Molecular biology and clinical laboratories dispense very small amounts of liquid all day, often hundreds of times in a session. They need a hand-held, single-channel, adjustable pipette that works with disposable tips, so that the liquid never touches the instrument.

One hand must do everything except change the volume. The user must be able to read the set volume at a glance, and it must not drift during a session. The thumb must feel clearly where the measured stroke ends, and a further push must expel the last drop. Between strokes the hand should be able to relax without dropping the pipette. The user removes the tip without touching it. The laboratory corrects the delivery itself, without changing the reading.

The pipette works at 15 to 30 °C and is wiped with detergent and 70% ethanol.

| Need | Target or limit |
|---|---|
| Volume range | 0.5 to 10 µL, set in steps of 0.1 µL |
| Systematic error (ISO 8655-2, 10 µL size) | within ±0.12 µL |
| Extra air to expel the last drop | at least 2 µL |
| Thumb force | at most 10 N to the end of the measured stroke, 30 N to expel |
| Tips | universal 10 µL, 32 mm long, 6° included taper, gripping at 2.9 to 3.2 mm diameter |
| Tip forces | pushed on with 30 N, removed against 25 N |
| Thumb travel to remove a tip | at most 10 mm |
| User recalibration | at least ±0.3 µL |
| Misuse | 50 N on any thumb control, 0.3 N·m on the volume setting |
| Reach, with tip | bottom of a tube 100 mm deep, 10 mm bore |
| Length without tip | at most 270 mm |
| Mass | at most 90 g |
| Yearly volume | 50,000 |

**Design reasoning**

**What 0.12 µL means in millimetres**

The error limit sets the piston. A 2 mm piston has 3.14 mm² of area, so 0.12 µL is only 0.04 mm of travel, less than the play between moulded pieces. A 0.8 mm piston needs a 20 mm stroke and has a quarter of the bending stiffness of a 1.13 mm one.

I choose 1.13 mm. Its area is 1.003 mm², so 10 µL takes a 10 mm stroke and 0.12 µL is 0.12 mm. With a 1 mm screw pitch, one turn of the knob is 1 µL and a tenth of a turn is one step.

**Keeping the trapped air small**

Air between piston and liquid stretches under the liquid's weight. A 10 µL column stands about 11 mm high in the tip and pulls with 110 Pa, 0.11% of atmospheric pressure. A seal up at the handle is easy to reach, but it adds 78 mm of 1.75 mm bore, about 190 µL of air. That costs another 0.2 µL, more than the whole error limit. The seal therefore sits low in the cone, and a 112 mm piston of ground 316 wire reaches down to it.

The seal is a standing 1.1 × 1 mm FKM O-ring in a 2.75 mm gland, squeezed 19%. The gland's annulus is 4.9 mm², so a ring that shifts only 0.1 mm with the piston displaces 0.5 µL. A loose ring fails. The return spring therefore stands on an acetal support tube whose nose holds the ring against the gland's floor.

**Two stops the thumb can tell apart**

The return spring lifts the plunger until the volume nut meets a shoulder in the handle. Turning the knob screws the spindle through that nut, which ribs keep from turning, and so changes the distance to the first stop.

The first stop is the floor of a sleeve held up by a second, stiffer spring. The return spring gives 0.2 N/mm × 33.5 mm = 6.7 N there. The blow-out spring is preloaded to 1.6 N/mm × 7 mm = 11 N, so the force jumps to 18 N before the sleeve moves. After 3 mm the sleeve lands on the handle, at 16 + 7.3 = 23 N.

The sleeve rests against a calibration nut with an M20×1 thread. Half a turn moves the first stop by 0.5 mm and leaves the counter alone. A rubber ring holds the nut when each blow-out unloads its thread.

**Figures large enough to read**

One drum on the screw could carry all the values in a spiral, but its rows would be 1 mm apart and its figures smaller still. Three rings, 15 mm across, each give a smooth band 2.7 mm high.

The spindle's hexagon turns the tenths ring and slides through it during the stroke. Once a turn, two teeth under that ring move an eight-toothed pinion by two teeth, which advances the next ring's twenty teeth by two, one figure. Between carries the pinion's long teeth lie against a smooth rim and lock the ring. A hairpin spring on a ten-notched star holds the setting.

**Removing the tip without losing the sample**

A third push on the plunger could eject the tip, but the thumb would need 23 N for the springs plus 25 N for the tip, and one push too far would drop a full tip. I use a separate pusher in the back of the handle. It drives a sleeve over the cone through 7 mm: 2 mm to reach the tip and 5 mm to push it off.

The sleeve is 9 mm across at its neck, which stands 112.5 mm above the tip's end. A hook at the top of the handle lies over the forefinger, so the grip can relax.

**Materials and processes at 50,000 a year**

Moulds pay at this volume.

- **Handle:** ABS, formed between two long cores that meet at the inner shoulder, with half a degree of draft or more on the long faces. Aluminium of the same section would weigh two and a half times as much.
- **Stops, nuts, rings, carrier and pusher:** acetal, for sliding. The pinions are PA6.
- **Tip cone:** PPS with 40% glass, because the long shank must stay straight. It is moulded with no seam on the nose or gland.
- **Sleeve, knob cap and hook cover:** polypropylene. The window is polycarbonate.
- **Spindle:** brass, turned from hexagon bar, so only its two flats need milling.
- **Calibration thread:** cut after moulding in both handle and nut.
- **Click spring and thrust plate:** the first bent from stainless strip, the second stamped from sheet. The coil springs are stainless wire.

O-rings, the 2 mm axle pin, the M2×8 lock screw and the tips are bought.

**Order of assembly**

1. Run the volume nut onto the spindle and push both into the handle from below.
2. From above, add the blow-out spring, stop sleeve, calibration nut with its ring, and stem. Lock the stem with the screw and thread-locking compound, then snap on the cap.
3. Stack rings, pinions, click spring and thrust plate on the carrier. With counter and knob both at 10.0, push it in from below until its arms snap.
4. Snap on the hook cover and window.
5. Load the cone with O-ring, support tube, return spring and piston, and screw it in.
6. Fit the ejector spring, pusher and sleeve.
7. Add a tip, test for leaks, weigh deliveries and calibrate.

**Check against the brief**

*Range and steps:* met. The stops lie at 0.2 and 10.4 µL, with ten clicks a turn.

*Drift of the setting:* not shown. A click takes about 18 N·mm, and the twist of a pressing thumb must be measured against it.

*Error:* to be tested by weighing. The piston's area adds 0.03 µL at 10 µL. The 90 µL or so of air left above the liquid takes off about 0.1 µL. Calibration corrects both at that volume, so smaller ones must be weighed too. Play in hexagon and ribs lets the knob turn 4.3° either way, or 0.012 µL. I estimate the seal's remaining movement at 0.05 µL.

*Expelling air:* met, 3.0 µL, and 2.5 µL with the calibration nut half a turn in.

*Thumb force:* 6.7 and 23 N from the springs. Seal drag, estimated at 1 N, is to be tested.

*Tip fit:* met. The cone's taper runs from 2.5 to 3.7 mm.

*Tip forces:* to be tested. Pushing on a tip loads four small crush ribs on the carrier: 30 N over 0.7 mm² is 43 MPa. These ribs let the carrier go far enough to snap in, but ABS yields at about that pressure. This stays open: the ribs need more area, and the snap must then be tried again. In ejection, 25 N on the tip's rim is about 5 MPa.

*Ejection travel:* met, 7 mm.

*Recalibration:* met, ±0.5 µL.

*Misuse:* to be tested. At the stop, 50 N on 22 mm² is 2.3 MPa. A torque of 0.3 N·m puts about 17 MPa on the stem's socket, and twice that at its corners. The pusher under 50 N is still to be worked out.

*Reach:* met. The sleeve is under 9 mm across at 100 mm above the tip's end.

*Length:* met, 245 mm, and 245.4 mm at the upper end of the range.

*Mass:* estimated at 80 g, to be weighed.

*Yearly volume:* the processes suit it; not costed.

*Ethanol and detergent:* to be tested on the ABS and polycarbonate, which can crack under stress.

*Temperature:* to be tested by weighing deliveries at 15 and 30 °C.

Three more weak spots remain. The O-ring lies deep in the cone and needs a hook to change; the buyer must be asked whether laboratories will do that. The click spring works at an estimated 780 MPa, so it needs full-hard strip, and its fatigue life has yet to be calculated. The calibration thread costs a cutting operation on two pieces, which unscrewing cores could save.

design.py (build123d, millimetres) builds the pieces and their assembly, and ends with product, the parts list, where each made piece names the folder of its shop programs. Its other words: bodies: what moves as one, the first standing still; joins: how the copies of a body hold; joints: a tree, each at 0 in the pose drawn; stops: copies that meet at the end of a range; couples: gears, screws, belts and cables; followers: pushed along until they touch; springs: their two ends; order: each copy with the way it comes from, and how far; show: about six seconds of the product at work; stands: false if it is held, hung or bolted down; pushed: stays until it is moved on; bends: pressed aside as the other moves; yearly: how many are made in a year; spec: the ratings, loads, sizes and flows of such a product; lead: screwed in along its way. Part 1 of 2:

FILE: design.py
"""Adjustable air-displacement micropipette, 0.5 to 10 microlitres, set to 10.0, with a tip on."""
import math
from functools import cache

from build123d import *


# Heights named *_Z run along the plunger from the handle's lower rim, which is the origin of the long pieces.
RIM = 132  # the rim above the end of the tip
DRAFT, BORE_DRAFT = 0.5, 0.6
SLOPE = math.tan(math.radians(DRAFT))
POINT = math.tan(math.radians(31))  # slope of a drill's point
FACETS = 10
FACET = 360 / FACETS

# Metering: 1 mm2 of piston on a pitch of 1 gives 1 microlitre a turn
PISTON_D, SCREW_D, PITCH = 1.13, 6, 1
STROKE, BLOW_OUT, EJECT = 10, 3, 7
TURNS_DOWN, TURNS_UP = 9.8, 0.4  # the stops lie at 0.2 and 10.4 microlitres

# Handle
TOP_Z, HOUSING_Z, APOTHEM, BACK_APOTHEM = 111, 95, 12.2, 11.9
HOUSING, BACK_ANGLE, HOUSING_WALL = (11.75, 14.5, 19), 44, 1.2  # drop outline: radius, x of its corners, x of its back
MOUTH_D, MOUTH_Z, MOUTH_INSET = 20.5, 11, 1.9
WINDOW_ANGLE, WINDOW_Z, OPENING = 7 * FACET, 40.5, (6.5, 21)
PANE, PANE_T, PANE_R = (9, 24.5), 1.1, 10.45
THREAD_D, THREAD_PITCH, THREAD_CORE, THREAD_CHAMFER = 20, 1, 19, 0.7  # M20x1; the calibration nut engages 4.5 turns
CALIBRATION_TAP_Z, TAP_LEAD, TAP_RUN_OUT = 104, 1.5, 1.5  # this fine thread is cut in handle and nut, as the moulds have no unscrewing cores
RING_SEAT_D, RING_SEAT_Z = 18, 101.5  # bore of the friction ring, which passes clear of the thread
RING_LEAD = math.tan(math.radians(25))  # slope of the taper that leads that ring in, and stops the nut short of the tap's lead
BORE_D, SHOULDER_Z, SHOULDER_T, SHOULDER_HOLE = 18.3, 80, 2.5, 8.4
RIB_Z, RIB_R, RIB_W, RIBS, RIB_PLAY = 54.2, 7.1, 2.4, 3, 0.3  # guides of the volume nut; their ends back the counter's thrust plate
DIVIDER_R, CHANNEL_X, ROD_WAY_X = 11.3, 8.7, 10.8  # the ejector's channel above and below its ledge
LEDGE_Z, LEDGE_T, PEG, SLOT_W = 77, 2, (2, 6), 9  # seat and peg of the ejector spring, slot for the pinions

# Finger hook; each row is the way along its top from the bend, half its width, and its depth
HOOK_BEND_X, HOOK_R, HOOK_DROOP = -18.5, 10, 62
HOOK_ROWS = [(-9, 5.8, 9), (-4.5, 6.2, 7.3), (0, 6.5, 6.3), (5, 6.6, 5.2), (10, 6.6, 4.3), (14, 6.3, 4.2), (17, 5.4, 4), (18.8, 3.9, 3.4), (19.6, 2.2, 2.4)]
COVER_X, COVER_W, COVER_BEND, COVER_T, COVER_SUNK = -11.5, 10.4, 40, 1.3, 0.6
CATCH_X, CATCH, CATCH_Z = -18.5, (5.5, 5.6), 107  # the slot through the hook
POCKET_X, POCKET, POCKET_DEPTH = -13.3, (2.2, 7), 5  # cores out the hook's root
LEG_X, LEG_W, LEG_T, LEG_BARB = -17.2, 2.5, 1.1, 0.5  # snap legs of the cover
KEYWAY_R, KEYWAY_W = 9.2, 8.5  # two keyways; the barbs of window and carrier catch at their floors
RAIL, RAIL_SLOT, RAIL_BARB_L = (1, 16.4, 2.8), (14, 1), 3  # the window's snap rails bend 0.4, a strain of 2.4%
SILL_Z = WINDOW_Z - OPENING[1] / 2

# Knob
STEM_D, STEM_WALL, HEAD_Z, HEAD_H, HEAD_APOTHEM, HEAD_GROOVE = 10.2, 1.6, 128, 5.5, 7.4, 1.2
CAP_R, CAP_H, CAP_DOME, CAP_EDGE, CAP_TURN = 9, 6.8, 0.7, 2, 26
HEAD_TAPER, BEAD, BEAD_Z, BEAD_H, PRY_W = 3, 0.25, 0.6, 1, 3.5  # the cap's bead is as deep and steep as strips from a ten-sided core
FIRST_STOP_Z, SPIGOT_D, FLANGE_T = 87, 7.6, 3.2
SPIGOT_Z = SHOULDER_Z + TURNS_DOWN * PITCH
LOCK_D, LOCK_PITCH, LOCK_L, LOCK_TAP, LOCK_DRILL = 2, 0.4, 8, 6, 7.5

# Spindle and stops
HEX, HEX_PLAY, HEX_CHAMFER, SPINDLE_Z, SPINDLE_TOP_Z, RELIEF, SOCKET = 6.5, 0.2, 0.8, 40, 95.3, 2, (3, 5)
SEAT_D, SEAT_FLATS, SEAT_H, FLAT_H = 4.7, 3.5, 6, 5.8
NUT_D, NUT_H, NUT_SKIRT, NUT_RECESS, NUT_WEB, NUT_WALL = 16.2, 12, 8, (4.5, 6), 2.5, 2
HEX_TOP_Z = SHOULDER_Z - NUT_H - TURNS_UP * PITCH
CALIBRATION_Z, CALIBRATION_GRIP, TOOL_HOLE_R, TOOL_HOLE_D = 97.5, (17.6, 9), 6.8, 1.2
CALIBRATION_H = TOP_Z - CALIBRATION_Z
CALIBRATION_IN = (CALIBRATION_Z + CALIBRATION_GRIP[1] - CALIBRATION_TAP_Z - TAP_LEAD) / THREAD_PITCH  # turns to the end of the full thread
CALIBRATION_OUT = (CALIBRATION_H - CALIBRATION_GRIP[1]) / THREAD_PITCH + 0.5
FRICTION_RING, GROOVE_D, GROOVE_Z, GROOVE_W = (16, 1), 16.3, 1.6, 1.3  # squeezed 16% in the handle's bore
CUP_D, CUP_FLANGE_D, WALL = 13.2, 17.4, 1.5
CUP_Z = FIRST_STOP_Z - WALL

# Counter; the numerals are printed on the drums
RING_R, RING_H, RING_Z, DIGITS = 7.5, 6.2, 33.4, 10
MODULE, RING_TEETH, PINION_TEETH = 0.7, 20, 8
THINNING = {RING_TEETH: 0.1, PINION_TEETH: 0.06}  # of the teeth, for backlash
RING_ROOT, PINION_ROOT, PINION_TIP, PINION_LIFT = 6.1, 2, 3.5, 5
CARRY_H, LOCK_H, DRUM_H = 2.1, 4, 4.8  # levels on a ring
PLAY, END_PLAY, TOOTH_CLEAR = 0.2, 0.3, 0.65  # between two mouldings, along the stack, and over the pinions' teeth
AXLE_D, AXLE_L = 2, 32
THRUST_D, THRUST_T, THRUST_HOLE, THRUST_TAB = 16.6, 0.5, 8.6, (12, 7.8, 1.5)  # the plate over the counter; its tab's reach, width and corners
STAR_ROOT, STAR_TIP, STAR_ROUND, STAR_PROUD = 5, 6.2, 0.6, 0.1  # the click's cam on the tenths ring, which holds the plate off the spring
CLICK_T, CLICK_BEND_R, CLICK_FREE = 0.25, 1, 4  # each nose presses with 0.9 N in a notch and 1.9 N on a crest; a click takes 18 N mm
CLICK_EYE, CLICK_LEG = (1.4, 2.1), [(3.5, 210), (6.2, 120), (3.7, 195), (2, 125)]  # the eye's corner from the axle; lengths and angles from there
AXLE_X = MODULE * (RING_TEETH + PINION_TEETH) / 2
CLICK_Z = RING_Z + PINION_LIFT + 2 * RING_H
THRUST_Z = RIB_Z - END_PLAY - THRUST_T
AXLE_Z = THRUST_Z + THRUST_T - AXLE_L
CLICK_W = THRUST_Z - STAR_PROUD - CLICK_Z

# Carrier and the cone's thread
CARRIER_Z, SOCKET_TOP_Z, CARRIER_FLANGE_D, TOWER_D, POST_D, POST_H = MOUTH_Z - WALL, 20, 19.6, 11.2, 10, 15.7
FINS, FIN_T, FIN_TIGHT = 4, 1.6, 0.04
ARM_R, ARM, ARM_Z, ARM_BARB = 8.15, (1.6, 6.3), SILL_Z, (9.8, 5.6, 2)  # the barb's reach, width and height
OVERTRAVEL, CRUSH_RIB = 0.25, (1.1, 0.6)  # the flange stands off the handle's step on ribs, which give until both barbs have snapped
FLANGE_Z = MOUTH_Z - OVERTRAVEL
CONE_THREAD_D, CONE_PITCH, CONE_RIB_W, CREST_CLEAR = 14, 2, 0.9, 0.25  # Tr 14x2, moulded on both pieces
CONE_THREAD_Z, CONE_TURNS, SOCKET_RIB = 14.9, 2, (44, 0.84)  # the socket's rib: its first angle, and turns
SOCKET_RIB_Z = CONE_THREAD_Z + CONE_PITCH - CONE_RIB_W
SOCKET_R = CONE_THREAD_D / 2 + CREST_CLEAR

# Tip, cone, seal and piston
TIP_L, TIP_SEAT, TIP_RIBS = 32, (27, 29.3), 6
NOSE_Z, NOSE_D, NOSE_TAPER = -109.5, 2.5, 3  # seat for universal 10 microlitre tips, 6 degrees included
SHANK_Z, SHANK_D = -71, (5.8, 6.7)  # there, and at the sleeve's neck
CONE_HEX, CONE_FLANGE_D, CONE_TOP_Z, CONE_WALL, CHAMBER_D, CHAMBER_Z = 11, 18, SOCKET_TOP_Z - 0.3, 2, 8.2, -9
AIR_HOLE, CYLINDER_D, SEAL_Z, O_RING = (1, 9), 1.75, -78, (1.1, 1)  # ring and piston run in silicone grease
GLAND_D, GLAND_H = 2.75, 1.2  # squeezed 19%, the ring spreads until it bears on both walls
SEAL_H = 1.1  # the spread ring's height under the sprung support tube, which keeps it from rolling with the piston
GLAND_LEAD = math.tan(math.radians(20))  # slope of the funnel that leads the ring in
TUBE_D, TUBE_BORE = 3.4, 1.6  # above its tapered end, which stands clear of the funnel
TUBE_NOSE_L, TUBE_NOSE_BORE = 0.2, 1.4  # the nose slides in the gland
PISTON_Z, PISTON_L, PISTON_GRIP, PISTON_EASE, PISTON_END_D = -84.5, 112, 7.5, 0.15, 0.6
PISTON_HEAD_Z, PISTON_NECK_D, SPRING_PILOT = 26, 4.1, 5.8
FUNNEL_Z, TUBE_Z = SEAL_Z + GLAND_H, SEAL_Z + SEAL_H

# Ejector
SLEEVE_Z, SWELL_Z, NECK_Z, BELL_Z, COLLAR_Z = -98, -65, -19.5, -12.5, CARRIER_Z - WALL
SLEEVE_END_D, SLEEVE_EDGE, NECK_D, BELL, BELL_WALL, BELL_ROUND, COLLAR = 5.4, 0.35, 9, (8, 9.5, 12.5), 1.2, 4, (9.2, 13.3, 16.3)
PAD_X, PAD_Y = (8, 24.5), (11.3, 7.5)  # at its ears, and at its end
PAD_Z, PAD_T, PAD_CORNER, PAD_EDGE, PAD_BLEND, PUSHER_INSET, WING_X = 107, 3.9, 5.5, 1.1, 2, 1.6, 9.2
ROD_INSET, ROD_X, HOLLOW_X, HOLLOW_R, PUSHER_R, EJECTOR_SPRING_X = 2.8, 11.8, 11, 4, 11.85, 13.25
PRONG_X, PRONG_Y, PRONG_T, PRONG_Z, LATCH_Z, NOTCH_X = 13.3, 3, 2.2, 16, 2.5, 12.7
BARB, RAKE = 0.8, math.tan(math.radians(12))  # a pull draws the raked barbs further in

# Coil springs: wire, outer diameter, active coils, free and fitted length
RETURN_SPRING_Z = CHAMBER_Z + 1 + WALL
RETURN_SPRING = (0.6, 7.4, 18, 56, PISTON_HEAD_Z - RETURN_SPRING_Z)  # 4.7 N at rest, 6.7 N at the first stop
BLOW_OUT_SPRING = (1.2, 16, 3.5, 20.5, CALIBRATION_Z - WALL - SHOULDER_Z - SHOULDER_T)  # adds 11 to 16 N
EJECTOR_SPRING = (0.3, 3, 22, 40, PAD_Z - LEDGE_Z)  # 1.6 to 2.7 N

ON = (Align.CENTER, Align.CENTER, Align.MIN)
Z, BELOW = (0, 0, 1), (0, 0, -1)


def up(z):
    return Plane.XY.offset(z)


def down(z):
    return Plane((0, 0, z), x_dir=(1, 0, 0), z_dir=(0, 0, -1))


def polar(r, angle):
    return r * math.cos(math.radians(angle)), r * math.sin(math.radians(angle))


def half_section(*points):
    """Radii and heights, to revolve about Z."""
    with BuildSketch(Plane.XZ) as section:
        with BuildLine():
            Polyline(*points, close=True)
        make_face()
    return section.sketch


def drilled(d, depth):
    """Half section of a hole from a drill of 118 degrees."""
    return half_section((0, 0), (d / 2, 0), (d / 2, depth), (0, depth + POINT * d / 2))


def bore_r(z):
    return BORE_D / 2 - z * math.tan(math.radians(BORE_DRAFT))


def ring_lead_z(r):
    """Height at which the taper beneath the handle's thread has that radius."""
    return RING_SEAT_Z + (r - RING_SEAT_D / 2) / RING_LEAD


def helical(section, z, start, turns):
    """A half section carried along the cone's thread, from the angle start; z is the thread's height at angle 0."""
    with BuildPart() as rib:
        with BuildLine() as path:
            Helix(CONE_PITCH, turns * CONE_PITCH, CONE_THREAD_D / 2)
        sweep(section, path.line, is_frenet=True)
    return Pos(0, 0, z + CONE_PITCH * start / 360) * Rot(0, 0, start) * rib.part


def trapezium(root, crest):
    """Half section of a rib of the cone's thread, between those radii."""
    mean, flank = CONE_THREAD_D / 2 - CONE_PITCH / 4, math.tan(math.radians(15))
    wide, narrow = CONE_RIB_W / 2 + abs(root - mean) * flank, CONE_RIB_W / 2 - abs(crest - mean) * flank
    return half_section((root, -wide), (crest, -narrow), (crest, narrow), (root, wide))


def drop(r, corner_x, back_x, inset=0):
    """Round in front, two flats parallel to the handle's side facets, and from their corners a blunt, rounded back."""
    (c, s), (back_c, back_s) = polar(1, 2 * FACET), polar(1, BACK_ANGLE)
    slant = corner_x * back_c + (r - corner_x * c) / s * back_s - inset
    r, back_x = r - inset, back_x - inset
    corner_x = (slant * s - r * back_s) / (back_c * s - c * back_s)
    centre = (back_x - slant) / (1 - back_c)
    side = [(r * c, r * s), (corner_x, (r - corner_x * c) / s), (centre + (back_x - centre) * back_c, (back_x - centre) * back_s)]
    other = [(x, -y) for x, y in side]
    with BuildSketch() as outline:
        with BuildLine():
            ThreePointArc(side[0], (-r, 0), other[0])
            Polyline(*other)
            ThreePointArc(other[-1], (back_x, 0), side[-1])
            Polyline(*side[::-1])
        make_face()
    return outline.sketch


def behind(x):
    """All that lies on the ejector's side of x."""
    return Pos(x + 30, 0) * Face.make_rect(60, 60)


def back_facets(apothem):
    """The wedge between the two facets that look toward the ejector."""
    x = apothem / math.cos(math.radians(FACET))
    with BuildSketch() as wedge:
        Polygon((x, 0), (0, apothem / math.sin(math.radians(FACET))), (0, -apothem / math.sin(math.radians(FACET))), align=None)
    return wedge.sketch


def teeth(count, root, tip, angles):
    """A root circle with involute teeth at the given angles."""
    pitch = MODULE * count / 2
    base = pitch * math.cos(math.radians(20))
    involute = lambda r: math.tan(math.acos(base / r)) - math.acos(base / r)
    half = lambda r: math.degrees((math.pi * MODULE / 2 - THINNING[count]) / (2 * pitch) + involute(pitch) - involute(r))
    with BuildSketch() as tooth:
        with BuildLine():
            for side in (1, -1):
                Line((0, 0), polar(base, side * half(base)))
                ThreePointArc(*[polar(r, side * half(r)) for r in (base, (base + tip) / 2, tip)])
            ThreePointArc(polar(tip, half(tip)), (tip, 0), polar(tip, -half(tip)))
        make_face()
    with BuildSketch() as wheel:
        Circle(root)
        for angle in angles:
            add(tooth.sketch, rotation=angle)
    return wheel.sketch


def over_hook(lift=0):
    """The room above the top of handle and hook."""
    x, z = polar(HOOK_R + lift, 90 + HOOK_DROOP)
    bend_end = Vector(HOOK_BEND_X + x, TOP_Z - HOOK_R + z)
    far = bend_end + Vector(polar(80, 180 + HOOK_DROOP))
    with BuildPart() as room:
        with BuildSketch(Plane.XZ):
            with BuildLine():
                TangentArc((HOOK_BEND_X, TOP_Z + lift), bend_end, tangent=(-1, 0))
                Polyline(bend_end, far, (far.X, 160), (60, 160), (60, TOP_Z + lift), (HOOK_BEND_X, TOP_Z + lift))
            make_face()
        extrude(amount=40, both=True)
    return room.part


def hook_plane(way):
    """Square to the hook's top at that way from the start of its bend; x across, y out of the top."""
    bent = min(max(way, 0), math.radians(HOOK_DROOP) * HOOK_R)
    angle = bent / HOOK_R
    out, along = Vector(-math.sin(angle), 0, math.cos(angle)), Vector(-math.cos(angle), 0, -math.sin(angle))
    return Plane(Vector(HOOK_BEND_X, 0, TOP_Z - HOOK_R) + out * HOOK_R + along * (way - bent), x_dir=(0, -1, 0), z_dir=along)


def cover_plate(play, lift):
    """The hook cover's plate, or with play its rebate."""
    end_x = HOOK_BEND_X + polar(HOOK_R, 90 + COVER_BEND)[0]
    with BuildPart() as plate:
        with BuildSketch(up(TOP_Z - HOOK_R)):
            with Locations(((COVER_X + end_x) / 2, 0)):
                RectangleRounded(COVER_X - end_x + 2 * play, COVER_W + 2 * play, 2.5 + play)
        extrude(amount=HOOK_R + 2)
        add(over_hook(-COVER_SUNK), mode=Mode.INTERSECT)
        add(over_hook(lift), mode=Mode.SUBTRACT)
    return plate.part


@cache
def handle_upper_hollows():
    """What is open to the top: blow-out chamber, ejector channel, and the pockets of the hook."""
    with BuildPart() as hollows:
        with BuildSketch(up(LEDGE_Z)):
            add(drop(*HOUSING, HOUSING_WALL + (HOUSING_Z - LEDGE_Z) * SLOPE))
            add(behind(CHANNEL_X), mode=Mode.INTERSECT)
        with BuildSketch(up(TOP_Z + 1)):
            add(drop(*HOUSING, HOUSING_WALL - (TOP_Z + 1 - HOUSING_Z) * SLOPE))
            add(behind(CHANNEL_X - (TOP_Z + 1 - LEDGE_Z) * SLOPE), mode=Mode.INTERSECT)
        loft(ruled=True)
        # Above the housing the two back facets lean the other way
        with BuildPart():
            with BuildSketch(up(HOUSING_Z)):
                add(behind(5))
            extrude(amount=TOP_Z + 1 - HOUSING_Z)
            with BuildSketch(up(HOUSING_Z)):
                add(back_facets(BACK_APOTHEM))
            extrude(amount=TOP_Z + 1 - HOUSING_Z, taper=DRAFT, mode=Mode.SUBTRACT)
        with Locations((0, 0, LEDGE_Z)):
            Cone(DIVIDER_R + (TOP_Z - LEDGE_Z) * SLOPE, DIVIDER_R - SLOPE, TOP_Z + 1 - LEDGE_Z, align=ON, mode=Mode.SUBTRACT)
        with Locations((EJECTOR_SPRING_X, 0, LEDGE_Z)):
            Cone(PEG[0] / 2, PEG[0] / 2 - 0.4, PEG[1], align=ON, mode=Mode.SUBTRACT)
        hole, seat, core, floor = SHOULDER_HOLE / 2, RING_SEAT_D / 2, THREAD_CORE / 2, SHOULDER_Z + SHOULDER_T
        revolve(half_section((0, SHOULDER_Z), (hole, SHOULDER_Z), (hole, floor), (seat - (RING_SEAT_Z - floor) * SLOPE, floor), (seat, RING_SEAT_Z),
                             (core - 0.04, ring_lead_z(core - 0.04)), (core + 0.05, TOP_Z + 1), (0, TOP_Z + 1)), Axis.Z)
        add(cover_plate(0.1, 1))
        with BuildSketch(down(TOP_Z)):
            with Locations((CATCH_X, 0)):
                Rectangle(*CATCH)
        extrude(amount=TOP_Z - CATCH_Z, taper=DRAFT)
        with BuildSketch(down(TOP_Z)):
            with Locations((POCKET_X, 0)):
                RectangleRounded(*POCKET, 0.8)
        extrude(amount=POCKET_DEPTH, taper=1)
    return hollows.part


@cache
def handle_lower_hollows():
    """What is open to the rim: mouth, counter bore with its ribs, pinion slot, keyways and the way of the ejector rod."""
    with BuildPart() as hollows:
        with BuildSketch():
            add(drop(*HOUSING, MOUTH_INSET))
        extrude(amount=LEDGE_Z, taper=DRAFT)
        with BuildPart(mode=Mode.SUBTRACT):
            with Locations((0, 0, MOUTH_Z)):
                Cone(DIVIDER_R, DIVIDER_R + (LEDGE_Z - MOUTH_Z) * SLOPE, LEDGE_Z - MOUTH_Z, align=ON)
            with BuildSketch(down(LEDGE_Z)):
                Rectangle(2 * ROD_WAY_X, 30)
            extrude(amount=LEDGE_Z - MOUTH_Z, taper=DRAFT)
            with Locations((HOLLOW_X, 0, LEDGE_Z - LEDGE_T)):
                Cylinder(HOLLOW_R - 0.25, LEDGE_T, align=ON)
        for d, to, draft in ((MOUTH_D, MOUTH_Z, 1.2), (BORE_D, SHOULDER_Z, BORE_DRAFT)):
            with BuildSketch():
                Circle(d / 2)
            extrude(amount=to, taper=draft)
        with BuildSketch(up(MOUTH_Z)):
            Rectangle(AXLE_X + PINION_TIP, SLOT_W, align=(Align.MIN, Align.CENTER))
        extrude(amount=RIB_Z - MOUTH_Z, taper=DRAFT)
        with BuildSketch(up(MOUTH_Z)):
            Rectangle(2 * KEYWAY_R, KEYWAY_W, WINDOW_ANGLE)
        extrude(amount=WINDOW_Z + PANE[1] / 2 - MOUTH_Z, taper=DRAFT)
        with BuildSketch(down(SHOULDER_Z)):
            with PolarLocations(RIB_R + 1.25, RIBS, 180):
                Rectangle(2.5, RIB_W)
        extrude(amount=SHOULDER_Z - RIB_Z, taper=DRAFT, mode=Mode.SUBTRACT)
        with BuildSketch(down(CATCH_Z)):
            with Locations((CATCH_X, 0)):
                Rectangle(CATCH[0], CATCH[1] + 1.6)
        extrude(amount=8, taper=-1)
    return hollows.part


WINDOW_PLANE = Plane((*polar(PANE_R, WINDOW_ANGLE), WINDOW_Z), x_dir=polar(1, WINDOW_ANGLE + 90), z_dir=polar(1, WINDOW_ANGLE))


def handle_window():
    """The window's opening and rebate."""
    with BuildPart() as hollow:
        with BuildSketch(WINDOW_PLANE):
            Rectangle(*OPENING)
        extrude(amount=-2.8)
        with BuildSketch(WINDOW_PLANE):
            RectangleRounded(*PANE, 0.6)
        extrude(amount=30, taper=-1)
    return hollow.part


def handle_catch():
    """The hole for the carrier's second barb, opposite the window's sill"""
    height = ARM_BARB[2] + 0.4
    with BuildPart() as hollow:
        with BuildSketch(Plane((*polar(-ARM_R, WINDOW_ANGLE), SILL_Z + height / 2), x_dir=WINDOW_PLANE.x_dir, z_dir=-WINDOW_PLANE.z_dir)):
            Rectangle(OPENING[0], height)
        extrude(amount=30)
    return hollow.part


@cache
def handle_moulding():
    with BuildPart() as handle:
        # Finger hook: flat on top, rounded beneath
        for way, half, depth in HOOK_ROWS:
            with BuildSketch(hook_plane(way)) as section:
                Polygon((half, 0.5), (-half, 0.5), (0.3 - half, -depth), (half - 0.3, -depth), align=None)
                fillet(section.vertices().group_by(Axis.Y)[0], min(0.45 * half, 0.55 * depth))
        loft()
        add(over_hook(), mode=Mode.SUBTRACT)
        with BuildSketch(down(TOP_Z)):
            RegularPolygon(APOTHEM, FACETS, major_radius=False, rotation=90)
        extrude(amount=TOP_Z, taper=DRAFT)
        with BuildSketch(down(HOUSING_Z)):
            add(drop(*HOUSING))
        extrude(amount=HOUSING_Z, taper=DRAFT)
        for hollow in (handle_upper_hollows(), handle_lower_hollows(), handle_window(), handle_catch()):
            add(hollow, mode=Mode.SUBTRACT)
    return handle.part

def make_handle():
    with BuildPart() as handle:
        add(handle_moulding())
        with Locations((0, 0, CALIBRATION_TAP_Z)):
            Cylinder(THREAD_D / 2, TOP_Z - CALIBRATION_TAP_Z, align=ON, mode=Mode.SUBTRACT)
    return handle.part


def snap_leg(y, root, catch):
    """Section of a leg that hangs from root, its outer face at y and its barb at catch"""
    side = math.copysign(1, y)
    points = [(-LEG_T, root), (0.1 - LEG_T, catch - 0.8), (-0.1, catch - 0.8), (LEG_BARB, catch - 0.15), (LEG_BARB, catch), (0, catch), (0, root)]
    return Face(Wire.make_polygon([(y + side * out, z) for out, z in points]))


COVER_LEGS = [(side * (CATCH[1] / 2 - 0.1), CATCH_Z - 0.15) for side in (1, -1)]
RAIL_X, RAIL_CATCH = OPENING[0] / 2 - 0.1, KEYWAY_R - (WINDOW_Z - MOUTH_Z) * SLOPE - 0.1 - PANE_R


def make_hook_cover():
    """Origin at the handle's rim."""
    with BuildPart() as cover:
        add(cover_plate(0, COVER_T - COVER_SUNK))
        for y, catch in COVER_LEGS:
            extrude(Plane.YZ.offset(LEG_X) * snap_leg(y, TOP_Z, catch), LEG_W / 2, both=True)
    return cover.part


def make_window():
    """Origin on the rebate's floor; z looks out."""
    (width, length), (thick, span, deep) = (size - PLAY for size in PANE), RAIL
    with BuildPart() as window:
        with BuildSketch():
            RectangleRounded(width, length, 0.5)
        extrude(amount=PANE_T)
        with BuildSketch(Plane.XZ):  # its sides follow the next facets
            with Locations((0, -PANE_R)):
                RegularPolygon(PANE_R + PANE_T, FACETS, major_radius=False)
        extrude(amount=length, both=True, mode=Mode.INTERSECT)
        # Two rails, free of the pane between their ends, each with a barb in the middle
        with BuildSketch(Plane.YZ.offset(RAIL_X)):
            Rectangle(span, deep, align=(Align.CENTER, Align.MAX))
            Rectangle(*RAIL_SLOT, align=(Align.CENTER, Align.MAX), mode=Mode.SUBTRACT)
        extrude(amount=-thick)
        barb = half_section((RAIL_X, RAIL_CATCH), (RAIL_X, -deep), (RAIL_X + LEG_BARB, RAIL_CATCH - 0.2), (RAIL_X + LEG_BARB, RAIL_CATCH))
        extrude(barb, RAIL_BARB_L / 2, both=True)
        mirror(about=Plane.YZ)
    return window.part


def make_knob_cap():
    with BuildPart() as cap:
        with BuildSketch():
            RegularPolygon(CAP_R, FACETS)
        extrude(amount=CAP_H + CAP_DOME, taper=1)
        with BuildSketch(Plane.XZ) as crown:
            with BuildLine():
                Polyline((0, CAP_H + CAP_DOME), (0, 0), (CAP_R + 0.1, 0), (CAP_R + 0.1, CAP_H - 0.4))
                TangentArc((0, CAP_H + CAP_DOME), (CAP_R + 0.1, CAP_H - 0.4), tangent=(1, 0))
            make_face()
            fillet(crown.vertices().group_by(Axis.X)[-1].sort_by(Axis.Y)[-1], CAP_EDGE)
        revolve(axis=Axis.Z, mode=Mode.INTERSECT)
        with BuildSketch(up(BEAD_H)):
            RegularPolygon(HEAD_APOTHEM, FACETS, major_radius=False)
        extrude(amount=HEAD_H - BEAD_H, taper=HEAD_TAPER, mode=Mode.SUBTRACT)
        for z, apothem in ((0, HEAD_APOTHEM - 0.1), (BEAD_Z, HEAD_APOTHEM - BEAD), (BEAD_H, HEAD_APOTHEM)):  # snap bead, ramped both ways
            with BuildSketch(up(z)):
                RegularPolygon(apothem, FACETS, major_radius=False)
        loft(ruled=True, mode=Mode.SUBTRACT)
    return cap.part


def make_knob_stem():
    """Origin at the end of its spigot."""
    stop, head, floor = FIRST_STOP_Z + STROKE - SPIGOT_Z, HEAD_Z - SPIGOT_Z, SPINDLE_TOP_Z + FLANGE_T - SPIGOT_Z
    r, top = STEM_D / 2, head + HEAD_H
    with BuildPart() as stem:
        with BuildSketch(up(head + BEAD_H)):
            RegularPolygon(HEAD_APOTHEM, FACETS, major_radius=False, rotation=CAP_TURN)
        extrude(amount=HEAD_H - BEAD_H, taper=HEAD_TAPER)
        for z, apothem in ((0, HEAD_APOTHEM - BEAD - 0.05), (BEAD_Z, HEAD_APOTHEM - BEAD), (BEAD_H, HEAD_APOTHEM)):  # rebate for the cap's bead
            with BuildSketch(up(head + z)):
                RegularPolygon(apothem, FACETS, major_radius=False, rotation=CAP_TURN)
        loft(ruled=True)
        with BuildSketch(up(head)):  # a notch lets a screwdriver behind the bead, to peel the cap off
            with PolarLocations(HEAD_APOTHEM, 1, CAP_TURN + 1.5 * FACET):
                Rectangle(PRY_W, PRY_W)
        extrude(amount=BEAD_H, mode=Mode.SUBTRACT)
        revolve(half_section((0, head), (r + HEAD_GROOVE, head), (r + HEAD_GROOVE - 0.05, top - STEM_WALL), (0, top - STEM_WALL)), Axis.Z, mode=Mode.SUBTRACT)
        revolve(half_section((0, 0), (SPIGOT_D / 2 - 0.4, 0), (SPIGOT_D / 2 - 0.1, 0.4), (SPIGOT_D / 2, stop), (r - (top - stop) * SLOPE, stop), (r, top), (0, top)), Axis.Z)
        with BuildSketch(down(top)):
            Circle(r - STEM_WALL)
        extrude(amount=top - floor, taper=DRAFT, mode=Mode.SUBTRACT)
        with BuildSketch():  # socket for the spindle's flats
            Circle(SEAT_D / 2 + 0.1)
            Rectangle(SEAT_D + 1, SEAT_FLATS + 0.14, mode=Mode.INTERSECT)
        extrude(amount=SPINDLE_TOP_Z - SPIGOT_Z, taper=DRAFT, mode=Mode.SUBTRACT)
        Cylinder(1.2 * LOCK_D / 2, floor, align=ON, mode=Mode.SUBTRACT)
    return stem.part


def make_spindle():
    """Hexagon bar, M6x1 above it, flats for the stem, a hollow for the piston head"""
    hexagon, top = HEX_TOP_Z - SPINDLE_Z, SPINDLE_TOP_Z - SPINDLE_Z
    seat, r, root, corner = top - SEAT_H, SCREW_D / 2, SEAT_D / 2, HEX / math.sqrt(3)
    with BuildPart() as spindle:
        with BuildSketch():
            RegularPolygon(HEX / 2, 6, major_radius=False)
        extrude(amount=hexagon)
        revolve(half_section((corner - HEX_CHAMFER, 0), (corner + 1, 0), (corner + 1, HEX_CHAMFER + 1)), Axis.Z, mode=Mode.SUBTRACT)
        revolve(half_section((0, hexagon), (root, hexagon), (root, hexagon + RELIEF), (r, hexagon + RELIEF), (r, seat - r + root), (root, seat), (root, top - 0.3), (root - 0.3, top), (0, top)), Axis.Z)
        with Locations((0, SEAT_FLATS / 2 + 1, top - FLAT_H), (0, -SEAT_FLATS / 2 - 1, top - FLAT_H)):
            Box(SCREW_D, 2, SEAT_H, align=ON, mode=Mode.SUBTRACT)
        for plane, d, depth in ((Plane.XY, *SOCKET), (down(top), LOCK_D - LOCK_PITCH, LOCK_DRILL)):
            add(plane * revolve(drilled(d, depth), Axis.Z, mode=Mode.PRIVATE), mode=Mode.SUBTRACT)
        with Locations(down(top)):
            Cylinder(LOCK_D / 2, LOCK_TAP, align=ON, mode=Mode.SUBTRACT)
    return spindle.part


def volume_nut_moulding():
    """A long hub, in a skirt whose grooves slide on the handle's ribs"""
    (inner, outer), skirt, floor = NUT_RECESS, NUT_H - NUT_SKIRT, NUT_H - NUT_WEB
    groove = RIB_W - 2 * NUT_SKIRT * SLOPE + RIB_PLAY  # it has the ribs' draft, and is closest at the upper stop
    with BuildPart() as nut:
        with BuildSketch(up(skirt)):
            Circle(NUT_D / 2)
            with PolarLocations(RIB_R - 0.15, RIBS, 180):
                Rectangle(2, groove, align=(Align.MIN, Align.CENTER), mode=Mode.SUBTRACT)
        extrude(amount=NUT_SKIRT, taper=DRAFT)
        with BuildSketch(down(NUT_H)):  # leads the ribs in
            with PolarLocations(RIB_R - 0.6, RIBS, 180):
                Rectangle(4, RIB_W + 1.2, align=(Align.MIN, Align.CENTER))
        extrude(amount=1.6, taper=30, mode=Mode.SUBTRACT)
        Cylinder(inner + 0.5, skirt, align=ON)
        revolve(half_section((inner, 0), (outer + 0.1, 0), (outer - 0.1, floor), (inner + 0.15, floor)), Axis.Z, mode=Mode.SUBTRACT)
        fillet(nut.edges().filter_by_position(Axis.Z, floor - 0.1, floor + 0.1).filter_by(GeomType.CIRCLE), 0.5)
        with BuildSketch():
            Circle((SCREW_D - PITCH) / 2 - 0.15)
        extrude(amount=NUT_H, taper=DRAFT, mode=Mode.SUBTRACT)
    return nut.part


def make_volume_nut():
    with BuildPart() as nut:
        add(volume_nut_moulding())
        Hole(SCREW_D / 2)
    return nut.part


def make_calibration_nut():
    """M20x1, two holes for a pin tool, and a skirt that bears on the stop sleeve; the friction ring in its groove keeps the setting"""
    skirt, grip = CALIBRATION_GRIP[0] / 2, CALIBRATION_GRIP[1]
    r, bore, top, inner = THREAD_D / 2, STEM_D / 2 + 0.1, CALIBRATION_H, skirt - NUT_WALL
    pilot = THREAD_CORE / 2 - 0.15  # it leads the thread in, and its taper lands on the handle's
    stop = [(x, ring_lead_z(x) + CALIBRATION_IN * THREAD_PITCH - CALIBRATION_Z) for x in (skirt, pilot)]
    with BuildPart() as nut:
        revolve(half_section((inner + 0.1, 0), (skirt, 0), *stop, (pilot, grip), (r, grip), (r, top - THREAD_CHAMFER), (r - THREAD_CHAMFER, top),
                             (bore, top), (bore, top - NUT_WEB), (inner, top - NUT_WEB)), Axis.Z)
        with Locations((0, 0, top)):
            with PolarLocations(TOOL_HOLE_R, 2, 90):
                Hole(TOOL_HOLE_D / 2, depth=NUT_WEB - 1)
        with Locations((0, 0, GROOVE_Z)):
            add(tube(GROOVE_D + 4, 2, GROOVE_W), mode=Mode.SUBTRACT)
    return nut.part


def make_stop_sleeve():
    """The stem lands on its floor at the first stop"""
    r, top, flange = CUP_D / 2, CALIBRATION_Z - CUP_Z, CUP_FLANGE_D / 2
    bore, hole = STEM_D / 2 + 0.1, SPIGOT_D / 2 + 0.2
    with BuildPart() as sleeve:
        revolve(half_section((hole, 0), (r - 0.1, 0), (r, top - WALL), (flange, top - WALL), (flange, top), (bore + 0.1, top), (bore, WALL), (hole, WALL)), Axis.Z)
    return sleeve.part


def carrier_fins():
    """Seen from above, at the flange: four fins that bear tight in the handle's bore, and a web to the axle."""
    with BuildSketch() as fins:
        with PolarLocations(0, FINS, FACET):
            Rectangle(BORE_D, FIN_T, align=(Align.MIN, Align.CENTER))
        Circle(bore_r(FLANGE_Z) + FIN_TIGHT, mode=Mode.INTERSECT)
        Rectangle(AXLE_X, FIN_T, align=(Align.MIN, Align.CENTER))
    return fins.sketch


def make_carrier():
    """Origin at the handle's rim. It snaps into the handle and stays there when the cone is screwed out of its socket"""
    flange, tower, post, top = CARRIER_FLANGE_D / 2, TOWER_D / 2, POST_D / 2, RING_Z + POST_H
    guide, bore, (reach, wide, high) = CHAMBER_D / 2 + 0.25, HEX / math.sqrt(3) + PLAY, ARM_BARB
    outside = [(flange, CARRIER_Z), (flange - 0.03, FLANGE_Z), *[(bore_r(z) - 0.05, z) for z in (FLANGE_Z, SOCKET_TOP_Z)], (tower + 0.16, SOCKET_TOP_Z), (tower, RING_Z), (post, RING_Z), (post - POST_H * SLOPE, top)]
    inside = [(bore, top), (bore + 0.15, RING_Z + 1), (guide - 0.15, RING_Z), (guide, SOCKET_TOP_Z), (SOCKET_R - 0.05, SOCKET_TOP_Z), (SOCKET_R + 0.05, CARRIER_Z)]
    with BuildPart() as rib:  # less than a turn, and broken under the fins, so that it needs no unscrewing core
        add(helical(trapezium(SOCKET_R + 0.1, CONE_THREAD_D / 2 - CONE_PITCH / 2), SOCKET_RIB_Z, *SOCKET_RIB))
        extrude(carrier_fins(), SOCKET_TOP_Z, Z, mode=Mode.SUBTRACT)
    with BuildPart() as carrier:
        revolve(half_section((0, CARRIER_Z), *outside, (0, top)), Axis.Z)
        extrude(up(FLANGE_Z) * carrier_fins(), RING_Z - FLANGE_Z, Z, taper=BORE_DRAFT)
        with BuildSketch(up(FLANGE_Z)):  # a crush rib at the foot of each fin
            with PolarLocations(flange - 0.05, FINS, FACET):
                Rectangle(*CRUSH_RIB, align=(Align.MAX, Align.CENTER))
        extrude(amount=OVERTRAVEL + FIN_TIGHT, taper=30)
        # A hollow key in the handle's slot; its nose guides the pusher's foot
        with BuildSketch(up(CARRIER_Z)):
            Rectangle(HOLLOW_X, SLOT_W - 0.1, align=(Align.MIN, Align.CENTER))
            with Locations((HOLLOW_X, 0)):
                Circle(HOLLOW_R - PLAY)
        extrude(amount=SOCKET_TOP_Z - CARRIER_Z - 1, taper=DRAFT)
        with Locations((HOLLOW_X + PLAY, 0, CARRIER_Z)):
            Cone(HOLLOW_R - WALL, HOLLOW_R - WALL - 0.1, SOCKET_TOP_Z - CARRIER_Z - 1 - WALL, align=ON, mode=Mode.SUBTRACT)
        with Locations((AXLE_X, 0, SOCKET_TOP_Z - 1)):
            Cone(PINION_ROOT + 0.2, PINION_ROOT, RING_Z + PINION_LIFT - SOCKET_TOP_Z + 1, align=ON)
        with Locations((AXLE_X, 0, AXLE_Z)):
            add(make_axle(), mode=Mode.SUBTRACT)
        # Two snap arms
        with BuildSketch(up(FLANGE_Z)):
            with PolarLocations(ARM_R, 2, WINDOW_ANGLE):
                Rectangle(*ARM)
        extrude(amount=ARM_Z + high - FLANGE_Z, taper=DRAFT)
        barb = half_section((ARM_R, ARM_Z), (reach, ARM_Z), (reach, ARM_Z + 0.3), (ARM_R + 0.4, ARM_Z + high), (ARM_R, ARM_Z + high))
        for angle in (WINDOW_ANGLE, WINDOW_ANGLE + 180):
            extrude(Rot(0, 0, angle) * barb, wide / 2, both=True)
        revolve(half_section((0, top), *inside, (0, CARRIER_Z)), Axis.Z, mode=Mode.SUBTRACT)
        add(rib.part)
    return carrier.part


def tooth_spaces(count):
    """What is cut from a ring to leave that many teeth."""
    with BuildSketch() as spaces:
        Circle(RING_R + 1)
        add(teeth(RING_TEETH, RING_ROOT, RING_R + 0.2, [(k + 0.5) * 360 / RING_TEETH for k in range(count)]), mode=Mode.SUBTRACT)
    return spaces.sketch


@cache
def ring_blank():
    """A smooth drum; beneath it the two carry teeth, with a gap between two numerals for the pinion's long tooth."""
    step = 360 / RING_TEETH
    with BuildPart() as ring:
        Cylinder(RING_R, RING_H, align=ON)
        extrude(tooth_spaces(2), CARRY_H, Z, mode=Mode.SUBTRACT)
        with BuildSketch():
            add(tooth_spaces(2))
            Polygon((0, 0), polar(2 * RING_R, step / 2), polar(2 * RING_R, 1.5 * step), align=None, mode=Mode.INTERSECT)
        extrude(amount=LOCK_H, mode=Mode.SUBTRACT)
        extrude(tooth_spaces(0), PLAY, Z, mode=Mode.SUBTRACT)
    return ring.part


def make_digit_ring():
    with BuildPart() as ring:
        add(ring_blank())
        extrude(up(DRUM_H) * tooth_spaces(RING_TEETH), RING_H, Z, mode=Mode.SUBTRACT)
        with BuildSketch():
            Circle((POST_D + PLAY) / 2)
        extrude(amount=RING_H, taper=DRAFT, mode=Mode.SUBTRACT)
    return ring.part


def make_tenths_ring():
    """The spindle's hexagon slides in it; the star on its upper face has a notch for each reading, and runs under the thrust plate"""
    recess, top = POST_H - 2 * RING_H + END_PLAY, PINION_LIFT + CLICK_W + STAR_PROUD
    with BuildPart() as ring:
        add(ring_blank())
        split(bisect_by=up(DRUM_H), keep=Keep.BOTTOM)
        with BuildSketch(up(DRUM_H)) as star:
            Polygon(*[polar(STAR_TIP if k % 2 else STAR_ROOT, k * 180 / DIGITS) for k in range(2 * DIGITS)], align=None)
            fillet(star.vertices(), STAR_ROUND)
        extrude(amount=top - DRUM_H)
        with BuildSketch():
            Circle((POST_D + PLAY) / 2 - RING_H * SLOPE)
        extrude(amount=recess, taper=DRAFT, mode=Mode.SUBTRACT)
        with BuildSketch(down(top)):
            RegularPolygon((HEX + HEX_PLAY) / 2, 6, major_radius=False)
        extrude(amount=top, taper=-DRAFT, mode=Mode.SUBTRACT)
        with Locations((0, 0, recess)):
            Cone(HEX / 2 + 0.9, HEX / 2 - 0.3, 1.2, align=ON, mode=Mode.SUBTRACT)
    return ring.part


def make_pinion():
    """Every second tooth is long, and locks against the rim of the ring above"""
    step, lower = 360 / PINION_TEETH, RING_H - PINION_LIFT - TOOTH_CLEAR
    with BuildPart() as pinion:
        Cylinder(PINION_ROOT, RING_H, align=ON)
        for first, height in ((0, lower + CARRY_H), (step, lower + LOCK_H)):
            with BuildSketch():
                add(teeth(PINION_TEETH, PINION_ROOT, PINION_TIP, [first + 2 * k * step for k in range(PINION_TEETH // 2)]))
            extrude(amount=height)
        Hole(AXLE_D / 2 + 0.05)
    return pinion.part


def click_corners():
    """The click spring's middle line, from one tail round the axle to the other."""
    leg = [Vector(AXLE_X, 0) + Vector(CLICK_EYE)]
    for length, angle in CLICK_LEG:
        leg.append(leg[-1] + Vector(polar(length, angle)))
    return [*leg[::-1], *[Vector(p.X, -p.Y) for p in leg]]


def make_click_spring():
    """A hairpin of spring strip with an eye round the axle; its legs lie along the star, so that its two noses ride out either way"""
    with BuildPart() as spring:
        with BuildSketch():
            with BuildLine():
                FilletPolyline(*click_corners(), radius=CLICK_BEND_R + CLICK_T / 2)
            trace(line_width=CLICK_T)
        extrude(amount=CLICK_W, dir=Z)
    return spring.part


def make_thrust_plate():
    """Closes the counter between star and ribs, and covers the click spring; its tab lies over the axle in the handle's slot"""
    reach, width, corner = THRUST_TAB
    with BuildPart() as plate:
        with BuildSketch() as outline:
            Circle(THRUST_D / 2)
            Rectangle(reach, width, align=(Align.MIN, Align.CENTER))
            fillet(outline.vertices().group_by(Axis.X)[-1], corner)
            fillet(outline.vertices().filter_by_position(Axis.X, 0, THRUST_D / 2), THRUST_T)
        extrude(amount=THRUST_T)
        Hole(THRUST_HOLE / 2)
        with Locations((AXLE_X, 0)):
            Hole((AXLE_D + PLAY) / 2)
    return plate.part


def nose_r(z):
    return NOSE_D / 2 + (z - NOSE_Z) * math.tan(math.radians(NOSE_TAPER))


def funnel_h(r, start=GLAND_D / 2):
    """Height in which the slope of the gland's funnel widens from start to that radius."""
    return (r - start) / GLAND_LEAD

def make_tip_cone():
    """Nose, shank, hexagon, flange, pilot and thread; inside are air hole, cylinder, gland and spring chamber"""
    flange, pilot, root, chamber = CONE_FLANGE_D / 2, SOCKET_R - 0.02, (CONE_THREAD_D - CONE_PITCH) / 2 - CREST_CLEAR, CHAMBER_D / 2
    air, air_z, barrel, mouth, pilot_z = AIR_HOLE[0] / 2, NOSE_Z + AIR_HOLE[1], CONE_HEX / 2 - 0.25, (TUBE_D + PLAY) / 2, CONE_THREAD_Z - CONE_PITCH
    nose = [(NOSE_D / 2 - 0.15, NOSE_Z), (nose_r(NOSE_Z + 0.3), NOSE_Z + 0.3), (nose_r(SLEEVE_Z), SLEEVE_Z)]
    shank = [(SHANK_D[0] / 2, SHANK_Z), (SHANK_D[1] / 2, NECK_Z), (barrel - 0.05, CHAMBER_Z - CONE_WALL), (barrel, CHAMBER_Z), (barrel, COLLAR_Z)]
    spigot = [(flange, COLLAR_Z), (flange, CARRIER_Z), (pilot, CARRIER_Z), (pilot - 0.03, pilot_z), (root, pilot_z + 0.5), (root, CONE_TOP_Z), (0, CONE_TOP_Z)]
    cylinder = [(air, NOSE_Z), (air - 0.1, air_z), (CYLINDER_D / 2 - 0.19, air_z + 0.5), (CYLINDER_D / 2, SEAL_Z), (GLAND_D / 2, SEAL_Z), (GLAND_D / 2, FUNNEL_Z), (mouth, FUNNEL_Z + funnel_h(mouth))]
    room = [(mouth + (NECK_Z - FUNNEL_Z) * SLOPE, NECK_Z), (chamber - 1.1, CHAMBER_Z), (chamber, CHAMBER_Z), (chamber + 0.25, CONE_TOP_Z), (0, CONE_TOP_Z)]
    with BuildPart() as cone:
        with BuildSketch(down(COLLAR_Z)):
            RegularPolygon(CONE_HEX / 2 + 0.1, 6, major_radius=False)
        extrude(amount=COLLAR_Z - CHAMBER_Z, taper=DRAFT)
        revolve(half_section((0, NOSE_Z), *nose, *shank, *spigot), Axis.Z)
        add(helical(trapezium(root - 0.1, CONE_THREAD_D / 2), CONE_THREAD_Z, 0, CONE_TURNS))
        revolve(half_section((0, NOSE_Z), *cylinder, *room), Axis.Z, mode=Mode.SUBTRACT)
    return cone.part


def piston_lead():
    """The end is eased to enter the O-ring."""
    return [(PISTON_END_D / 2, 0), (PISTON_D / 2, 1)]


def piston_groove():
    """The head is moulded into it."""
    r, z = PISTON_D / 2, PISTON_L - PISTON_GRIP / 2
    return [(r, z - 1), (r - PISTON_EASE, z - 0.7), (r - PISTON_EASE, z + 0.7), (r, z + 1)]


def make_piston():
    """Ground wire"""
    with BuildPart() as piston:
        revolve(half_section((0, 0), *piston_lead(), *piston_groove(), (PISTON_D / 2, PISTON_L), (0, PISTON_L)), Axis.Z)
    return piston.part


def make_piston_head():
    """Origin on the return spring's seat; its peg stands in the spindle's hollow"""
    pilot, peg, neck, floor = SPRING_PILOT / 2, SOCKET[0] / 2 - 0.1, SPINDLE_Z - PISTON_HEAD_Z, PISTON_Z + PISTON_L - PISTON_HEAD_Z
    end, flange = floor - PISTON_GRIP, RETURN_SPRING[1] / 2 + 0.1
    with BuildPart() as head:
        revolve(half_section((0, end), (pilot - 0.8, end), (pilot, 0), (flange, 0), (flange, WALL), (PISTON_NECK_D / 2, WALL),
                             (PISTON_NECK_D / 2 - 0.15, neck), (peg, neck), (peg - 0.05, neck + 2), (peg - 0.8, neck + 3.5), (0, neck + 3.5)), Axis.Z)
        add(Pos(0, 0, PISTON_Z - PISTON_HEAD_Z) * make_piston(), mode=Mode.SUBTRACT)
    return head.part


def tube(outer, wall, length):
    with BuildPart() as piece:
        Cylinder(outer / 2, length, align=ON)
        Hole(outer / 2 - wall)
    return piece.part


def make_support_tube():
    """It rests on the O-ring alone, so that the return spring presses the ring onto the gland's floor; its bore leads the piston in"""
    r, bore, pilot, flange, seat = TUBE_D / 2, TUBE_BORE / 2, SPRING_PILOT / 2, CHAMBER_D / 2 - 0.15, RETURN_SPRING_Z - TUBE_Z
    neck, nose = NECK_Z - TUBE_Z, (GLAND_D - PLAY) / 2
    taper = TUBE_NOSE_L + funnel_h(r, nose)
    end = [(bore, 2 * taper), (TUBE_NOSE_BORE / 2, taper), (TUBE_NOSE_BORE / 2, 0), (nose, 0), (nose, TUBE_NOSE_L), (r, taper)]
    with BuildPart() as support:
        revolve(half_section(*end, (r + neck * SLOPE, neck), (pilot - 0.1, seat - WALL), (flange, seat - WALL), (flange, seat), (pilot, seat),
                             (pilot - 0.2, seat + 2.5), (pilot - 1, seat + 2.5), (bore + neck * SLOPE, neck)), Axis.Z)
    return support.part


def make_spring(wire, outer, coils, free, fitted):
    return tube(outer, wire, fitted)


def make_ejector_sleeve():
    neck, end, swell = NECK_D / 2, SLEEVE_END_D / 2, NECK_D / 2 - (NECK_Z - SWELL_Z) * SLOPE
    bore, recess = SHANK_D[1] / 2 + PLAY, COLLAR[0]
    with BuildPart() as sleeve:
        with BuildSketch(Plane.XZ) as shank:
            with BuildLine():
                Polyline((end, SLEEVE_Z), (0, SLEEVE_Z), (0, NECK_Z), (neck, NECK_Z), (swell, SWELL_Z))
                TangentArc((swell, SWELL_Z), (end, SLEEVE_Z), tangent=(-SLOPE, -1))
            make_face()
            fillet(shank.vertices().group_by(Axis.Y)[0].sort_by(Axis.X)[-1], SLEEVE_EDGE)
        revolve(axis=Axis.Z)
        add(bell(neck, 0, 0))
        with BuildSketch(down(COLLAR_Z)):
            add(drop(*COLLAR))
        extrude(amount=COLLAR_Z, taper=DRAFT)
        add(bell(bore, BELL_WALL, COLLAR_Z), mode=Mode.SUBTRACT)
        revolve(half_section((0, SLEEVE_Z), (nose_r(SLEEVE_Z) + 0.12, SLEEVE_Z), (SHANK_D[0] / 2 + PLAY, SHANK_Z), (bore, NECK_Z), (0, NECK_Z)), Axis.Z, mode=Mode.SUBTRACT)
        # Notch for the pusher's prongs, and the recess in which their barbs catch
        add(latch_notch(), mode=Mode.SUBTRACT)
        with BuildSketch(Plane.YZ.offset(NOTCH_X)):
            Polygon((0, 0), (recess, 0), (recess, LATCH_Z + (recess - PRONG_Y) * RAKE), (PRONG_Y, LATCH_Z), (0, LATCH_Z), align=None)
            mirror(about=Plane.YZ)
        extrude(amount=5, mode=Mode.SUBTRACT)
    return sleeve.part


def latch_notch():
    with BuildPart() as notch:
        for flare, depth, taper in ((0, COLLAR_Z - LATCH_Z, DRAFT), (0.5, 1, 30)):  # its mouth is chamfered
            with BuildSketch(down(COLLAR_Z)):
                with Locations((NOTCH_X + 2.5, 0)):
                    Rectangle(5 + 2 * flare, 2 * (PRONG_Y + PLAY + flare))
            extrude(amount=depth, taper=taper)
    return notch.part


def bell(r, inset, top):
    """The sleeve's bell: from a circle at the neck to the drop outline."""
    turns = (72, 288, 312, 330, 390, 408, 432)  # the circle has an arc for each edge of the drop
    circle = Wire([Edge.make_three_point_arc(*[(*polar(r, turn), NECK_Z) for turn in (a, (a + b) / 2, b)]) for a, b in zip(turns, turns[1:])])
    drops = [up(z) * drop(*BELL, inset - (z - BELL_Z) * SLOPE).wire() for z in (BELL_Z + 0.4 * inset, top)]
    body = Solid.make_loft([circle, *drops], ruled=True)
    return body.fillet(BELL_ROUND - inset, body.edges().filter_by_position(Axis.Z, BELL_Z - 0.1, BELL_Z + 1))


def pusher_hollow():
    """The pusher's inner side: it clears the handle's back and the sleeve's collar, and a groove holds the spring."""
    rib, stop = EJECTOR_SPRING[1] / 2 + 0.15, LEDGE_Z + EJECT
    with BuildPart() as hollow:
        with Locations((HOLLOW_X, 0, -1)):
            Cylinder(HOLLOW_R, PAD_Z + 1, align=ON)
        with BuildSketch(Plane.YZ):  # two ribs with lead-ins guide the spring
            Polygon((rib + 0.5, stop), (rib + 1, stop), (rib + 1, PAD_Z), (rib, PAD_Z), (rib, stop + 2), align=None)
            mirror(about=Plane.YZ)
        extrude(amount=PAD_X[1], mode=Mode.SUBTRACT)
        with Locations((0, 0, -1)):
            Cylinder(PUSHER_R, PAD_Z + 1, align=ON)
            Box(2 * PRONG_X, 2 * PAD_Y[0], COLLAR_Z + PLAY + 1, align=ON)
        with BuildSketch(up(PAD_Z)):
            add(back_facets(BACK_APOTHEM + 0.15))
            add(behind(PUSHER_R + 0.1), mode=Mode.SUBTRACT)
        extrude(amount=PAD_T + 1)
    return hollow.part


def make_ejector_pusher():
    stop, (ear, end) = LEDGE_Z + EJECT, PAD_X
    with BuildPart() as pusher:
        # Thumb pad, with ears round the handle
        with BuildSketch(up(PAD_Z)) as pad:
            Polygon((ear, -PAD_Y[0]), (end, -PAD_Y[1]), (end, PAD_Y[1]), (ear, PAD_Y[0]), align=None)
            fillet(pad.vertices().group_by(Axis.X)[-1], PAD_CORNER)
        extrude(amount=PAD_T)
        with BuildSketch(Plane.XZ):
            Polygon((0, PAD_Z - 0.1), (end + 1, PAD_Z + 1), (end + 1, PAD_Z + PAD_T - 0.25), (0, PAD_Z + PAD_T), align=None)
        extrude(amount=PAD_Y[0], both=True, mode=Mode.INTERSECT)
        fillet([e for e in pusher.edges() if e.center().X > ear + 1 and abs(e.tangent_at().Z) < 0.5], PAD_EDGE)
        with BuildSketch(up(stop)):
            add(drop(*HOUSING, PUSHER_INSET))
            add(behind(WING_X), mode=Mode.INTERSECT)
        extrude(amount=PAD_Z + 2 - stop)
        fillet([e for e in pusher.edges(Select.NEW) if e.center().Z > PAD_Z and e.center().X > WING_X + 0.1], PAD_BLEND)
        # Rod and forked foot
        with BuildSketch(up(PLAY)):
            add(drop(*HOUSING, ROD_INSET))
            add(behind(ROD_X), mode=Mode.INTERSECT)
        extrude(amount=stop - PLAY)
        with BuildSketch(Plane.YZ):
            barb = [(PRONG_Y, LATCH_Z), (PRONG_Y + BARB, LATCH_Z + BARB * RAKE), (PRONG_Y + BARB, LATCH_Z - 0.4), (PRONG_Y - 0.4, PLAY)]
            Polygon((0, 0), (8, 0), (8, COLLAR_Z + PLAY), (PRONG_Y, COLLAR_Z + PLAY), *barb, (PRONG_Y - PRONG_T, PLAY), (PRONG_Y - PRONG_T, PRONG_Z), (0, PRONG_Z + 1), align=None)
            mirror(about=Plane.YZ)
        extrude(amount=end, mode=Mode.SUBTRACT)
        add(pusher_hollow(), mode=Mode.SUBTRACT)
    return pusher.part


def make_tip():
    """Bought: a universal 10 microlitre tip. Its seat grips the cone's taper"""
    seat = [(nose_r(z - RIM) - 0.02, z) for z in TIP_SEAT]
    with BuildPart() as tip:
        with Locations((0, 0, TIP_L - 4)):
            with PolarLocations(2.3, TIP_RIBS, 15):
                Box(0.5, 0.5, 4, align=ON)
        outside = [(0.4, 0), (1.95, 22), (2.35, TIP_SEAT[1]), (2.45, TIP_L - 1), (2.85, TIP_L - 1), (2.85, TIP_L)]
        revolve(half_section(*outside, (2, TIP_L), (1.9, TIP_SEAT[1] + 0.4), *seat[::-1], (1.4, 22), (0.2, 0)), Axis.Z)
    return tip.part


def make_o_ring(bore, cord):
    with BuildPart() as ring:
        Torus((bore + cord) / 2, cord / 2)
    return ring.part


def make_axle():
    with BuildPart() as pin:
        Cylinder(AXLE_D / 2, AXLE_L, align=ON)
        chamfer(pin.edges().filter_by(GeomType.CIRCLE), 0.2)
    return pin.part


def make_lock_screw():
    with BuildPart() as screw:
        revolve(half_section((0, -LOCK_L), (LOCK_D / 2 - 0.25, -LOCK_L), (LOCK_D / 2, 0.25 - LOCK_L), (LOCK_D / 2, 0), (2, 0), (2, 0.7), (1.2, 1.6), (0, 1.6)), Axis.Z)
    return screw.part


def at(z, x=0):
    return [x, 0, RIM + z]
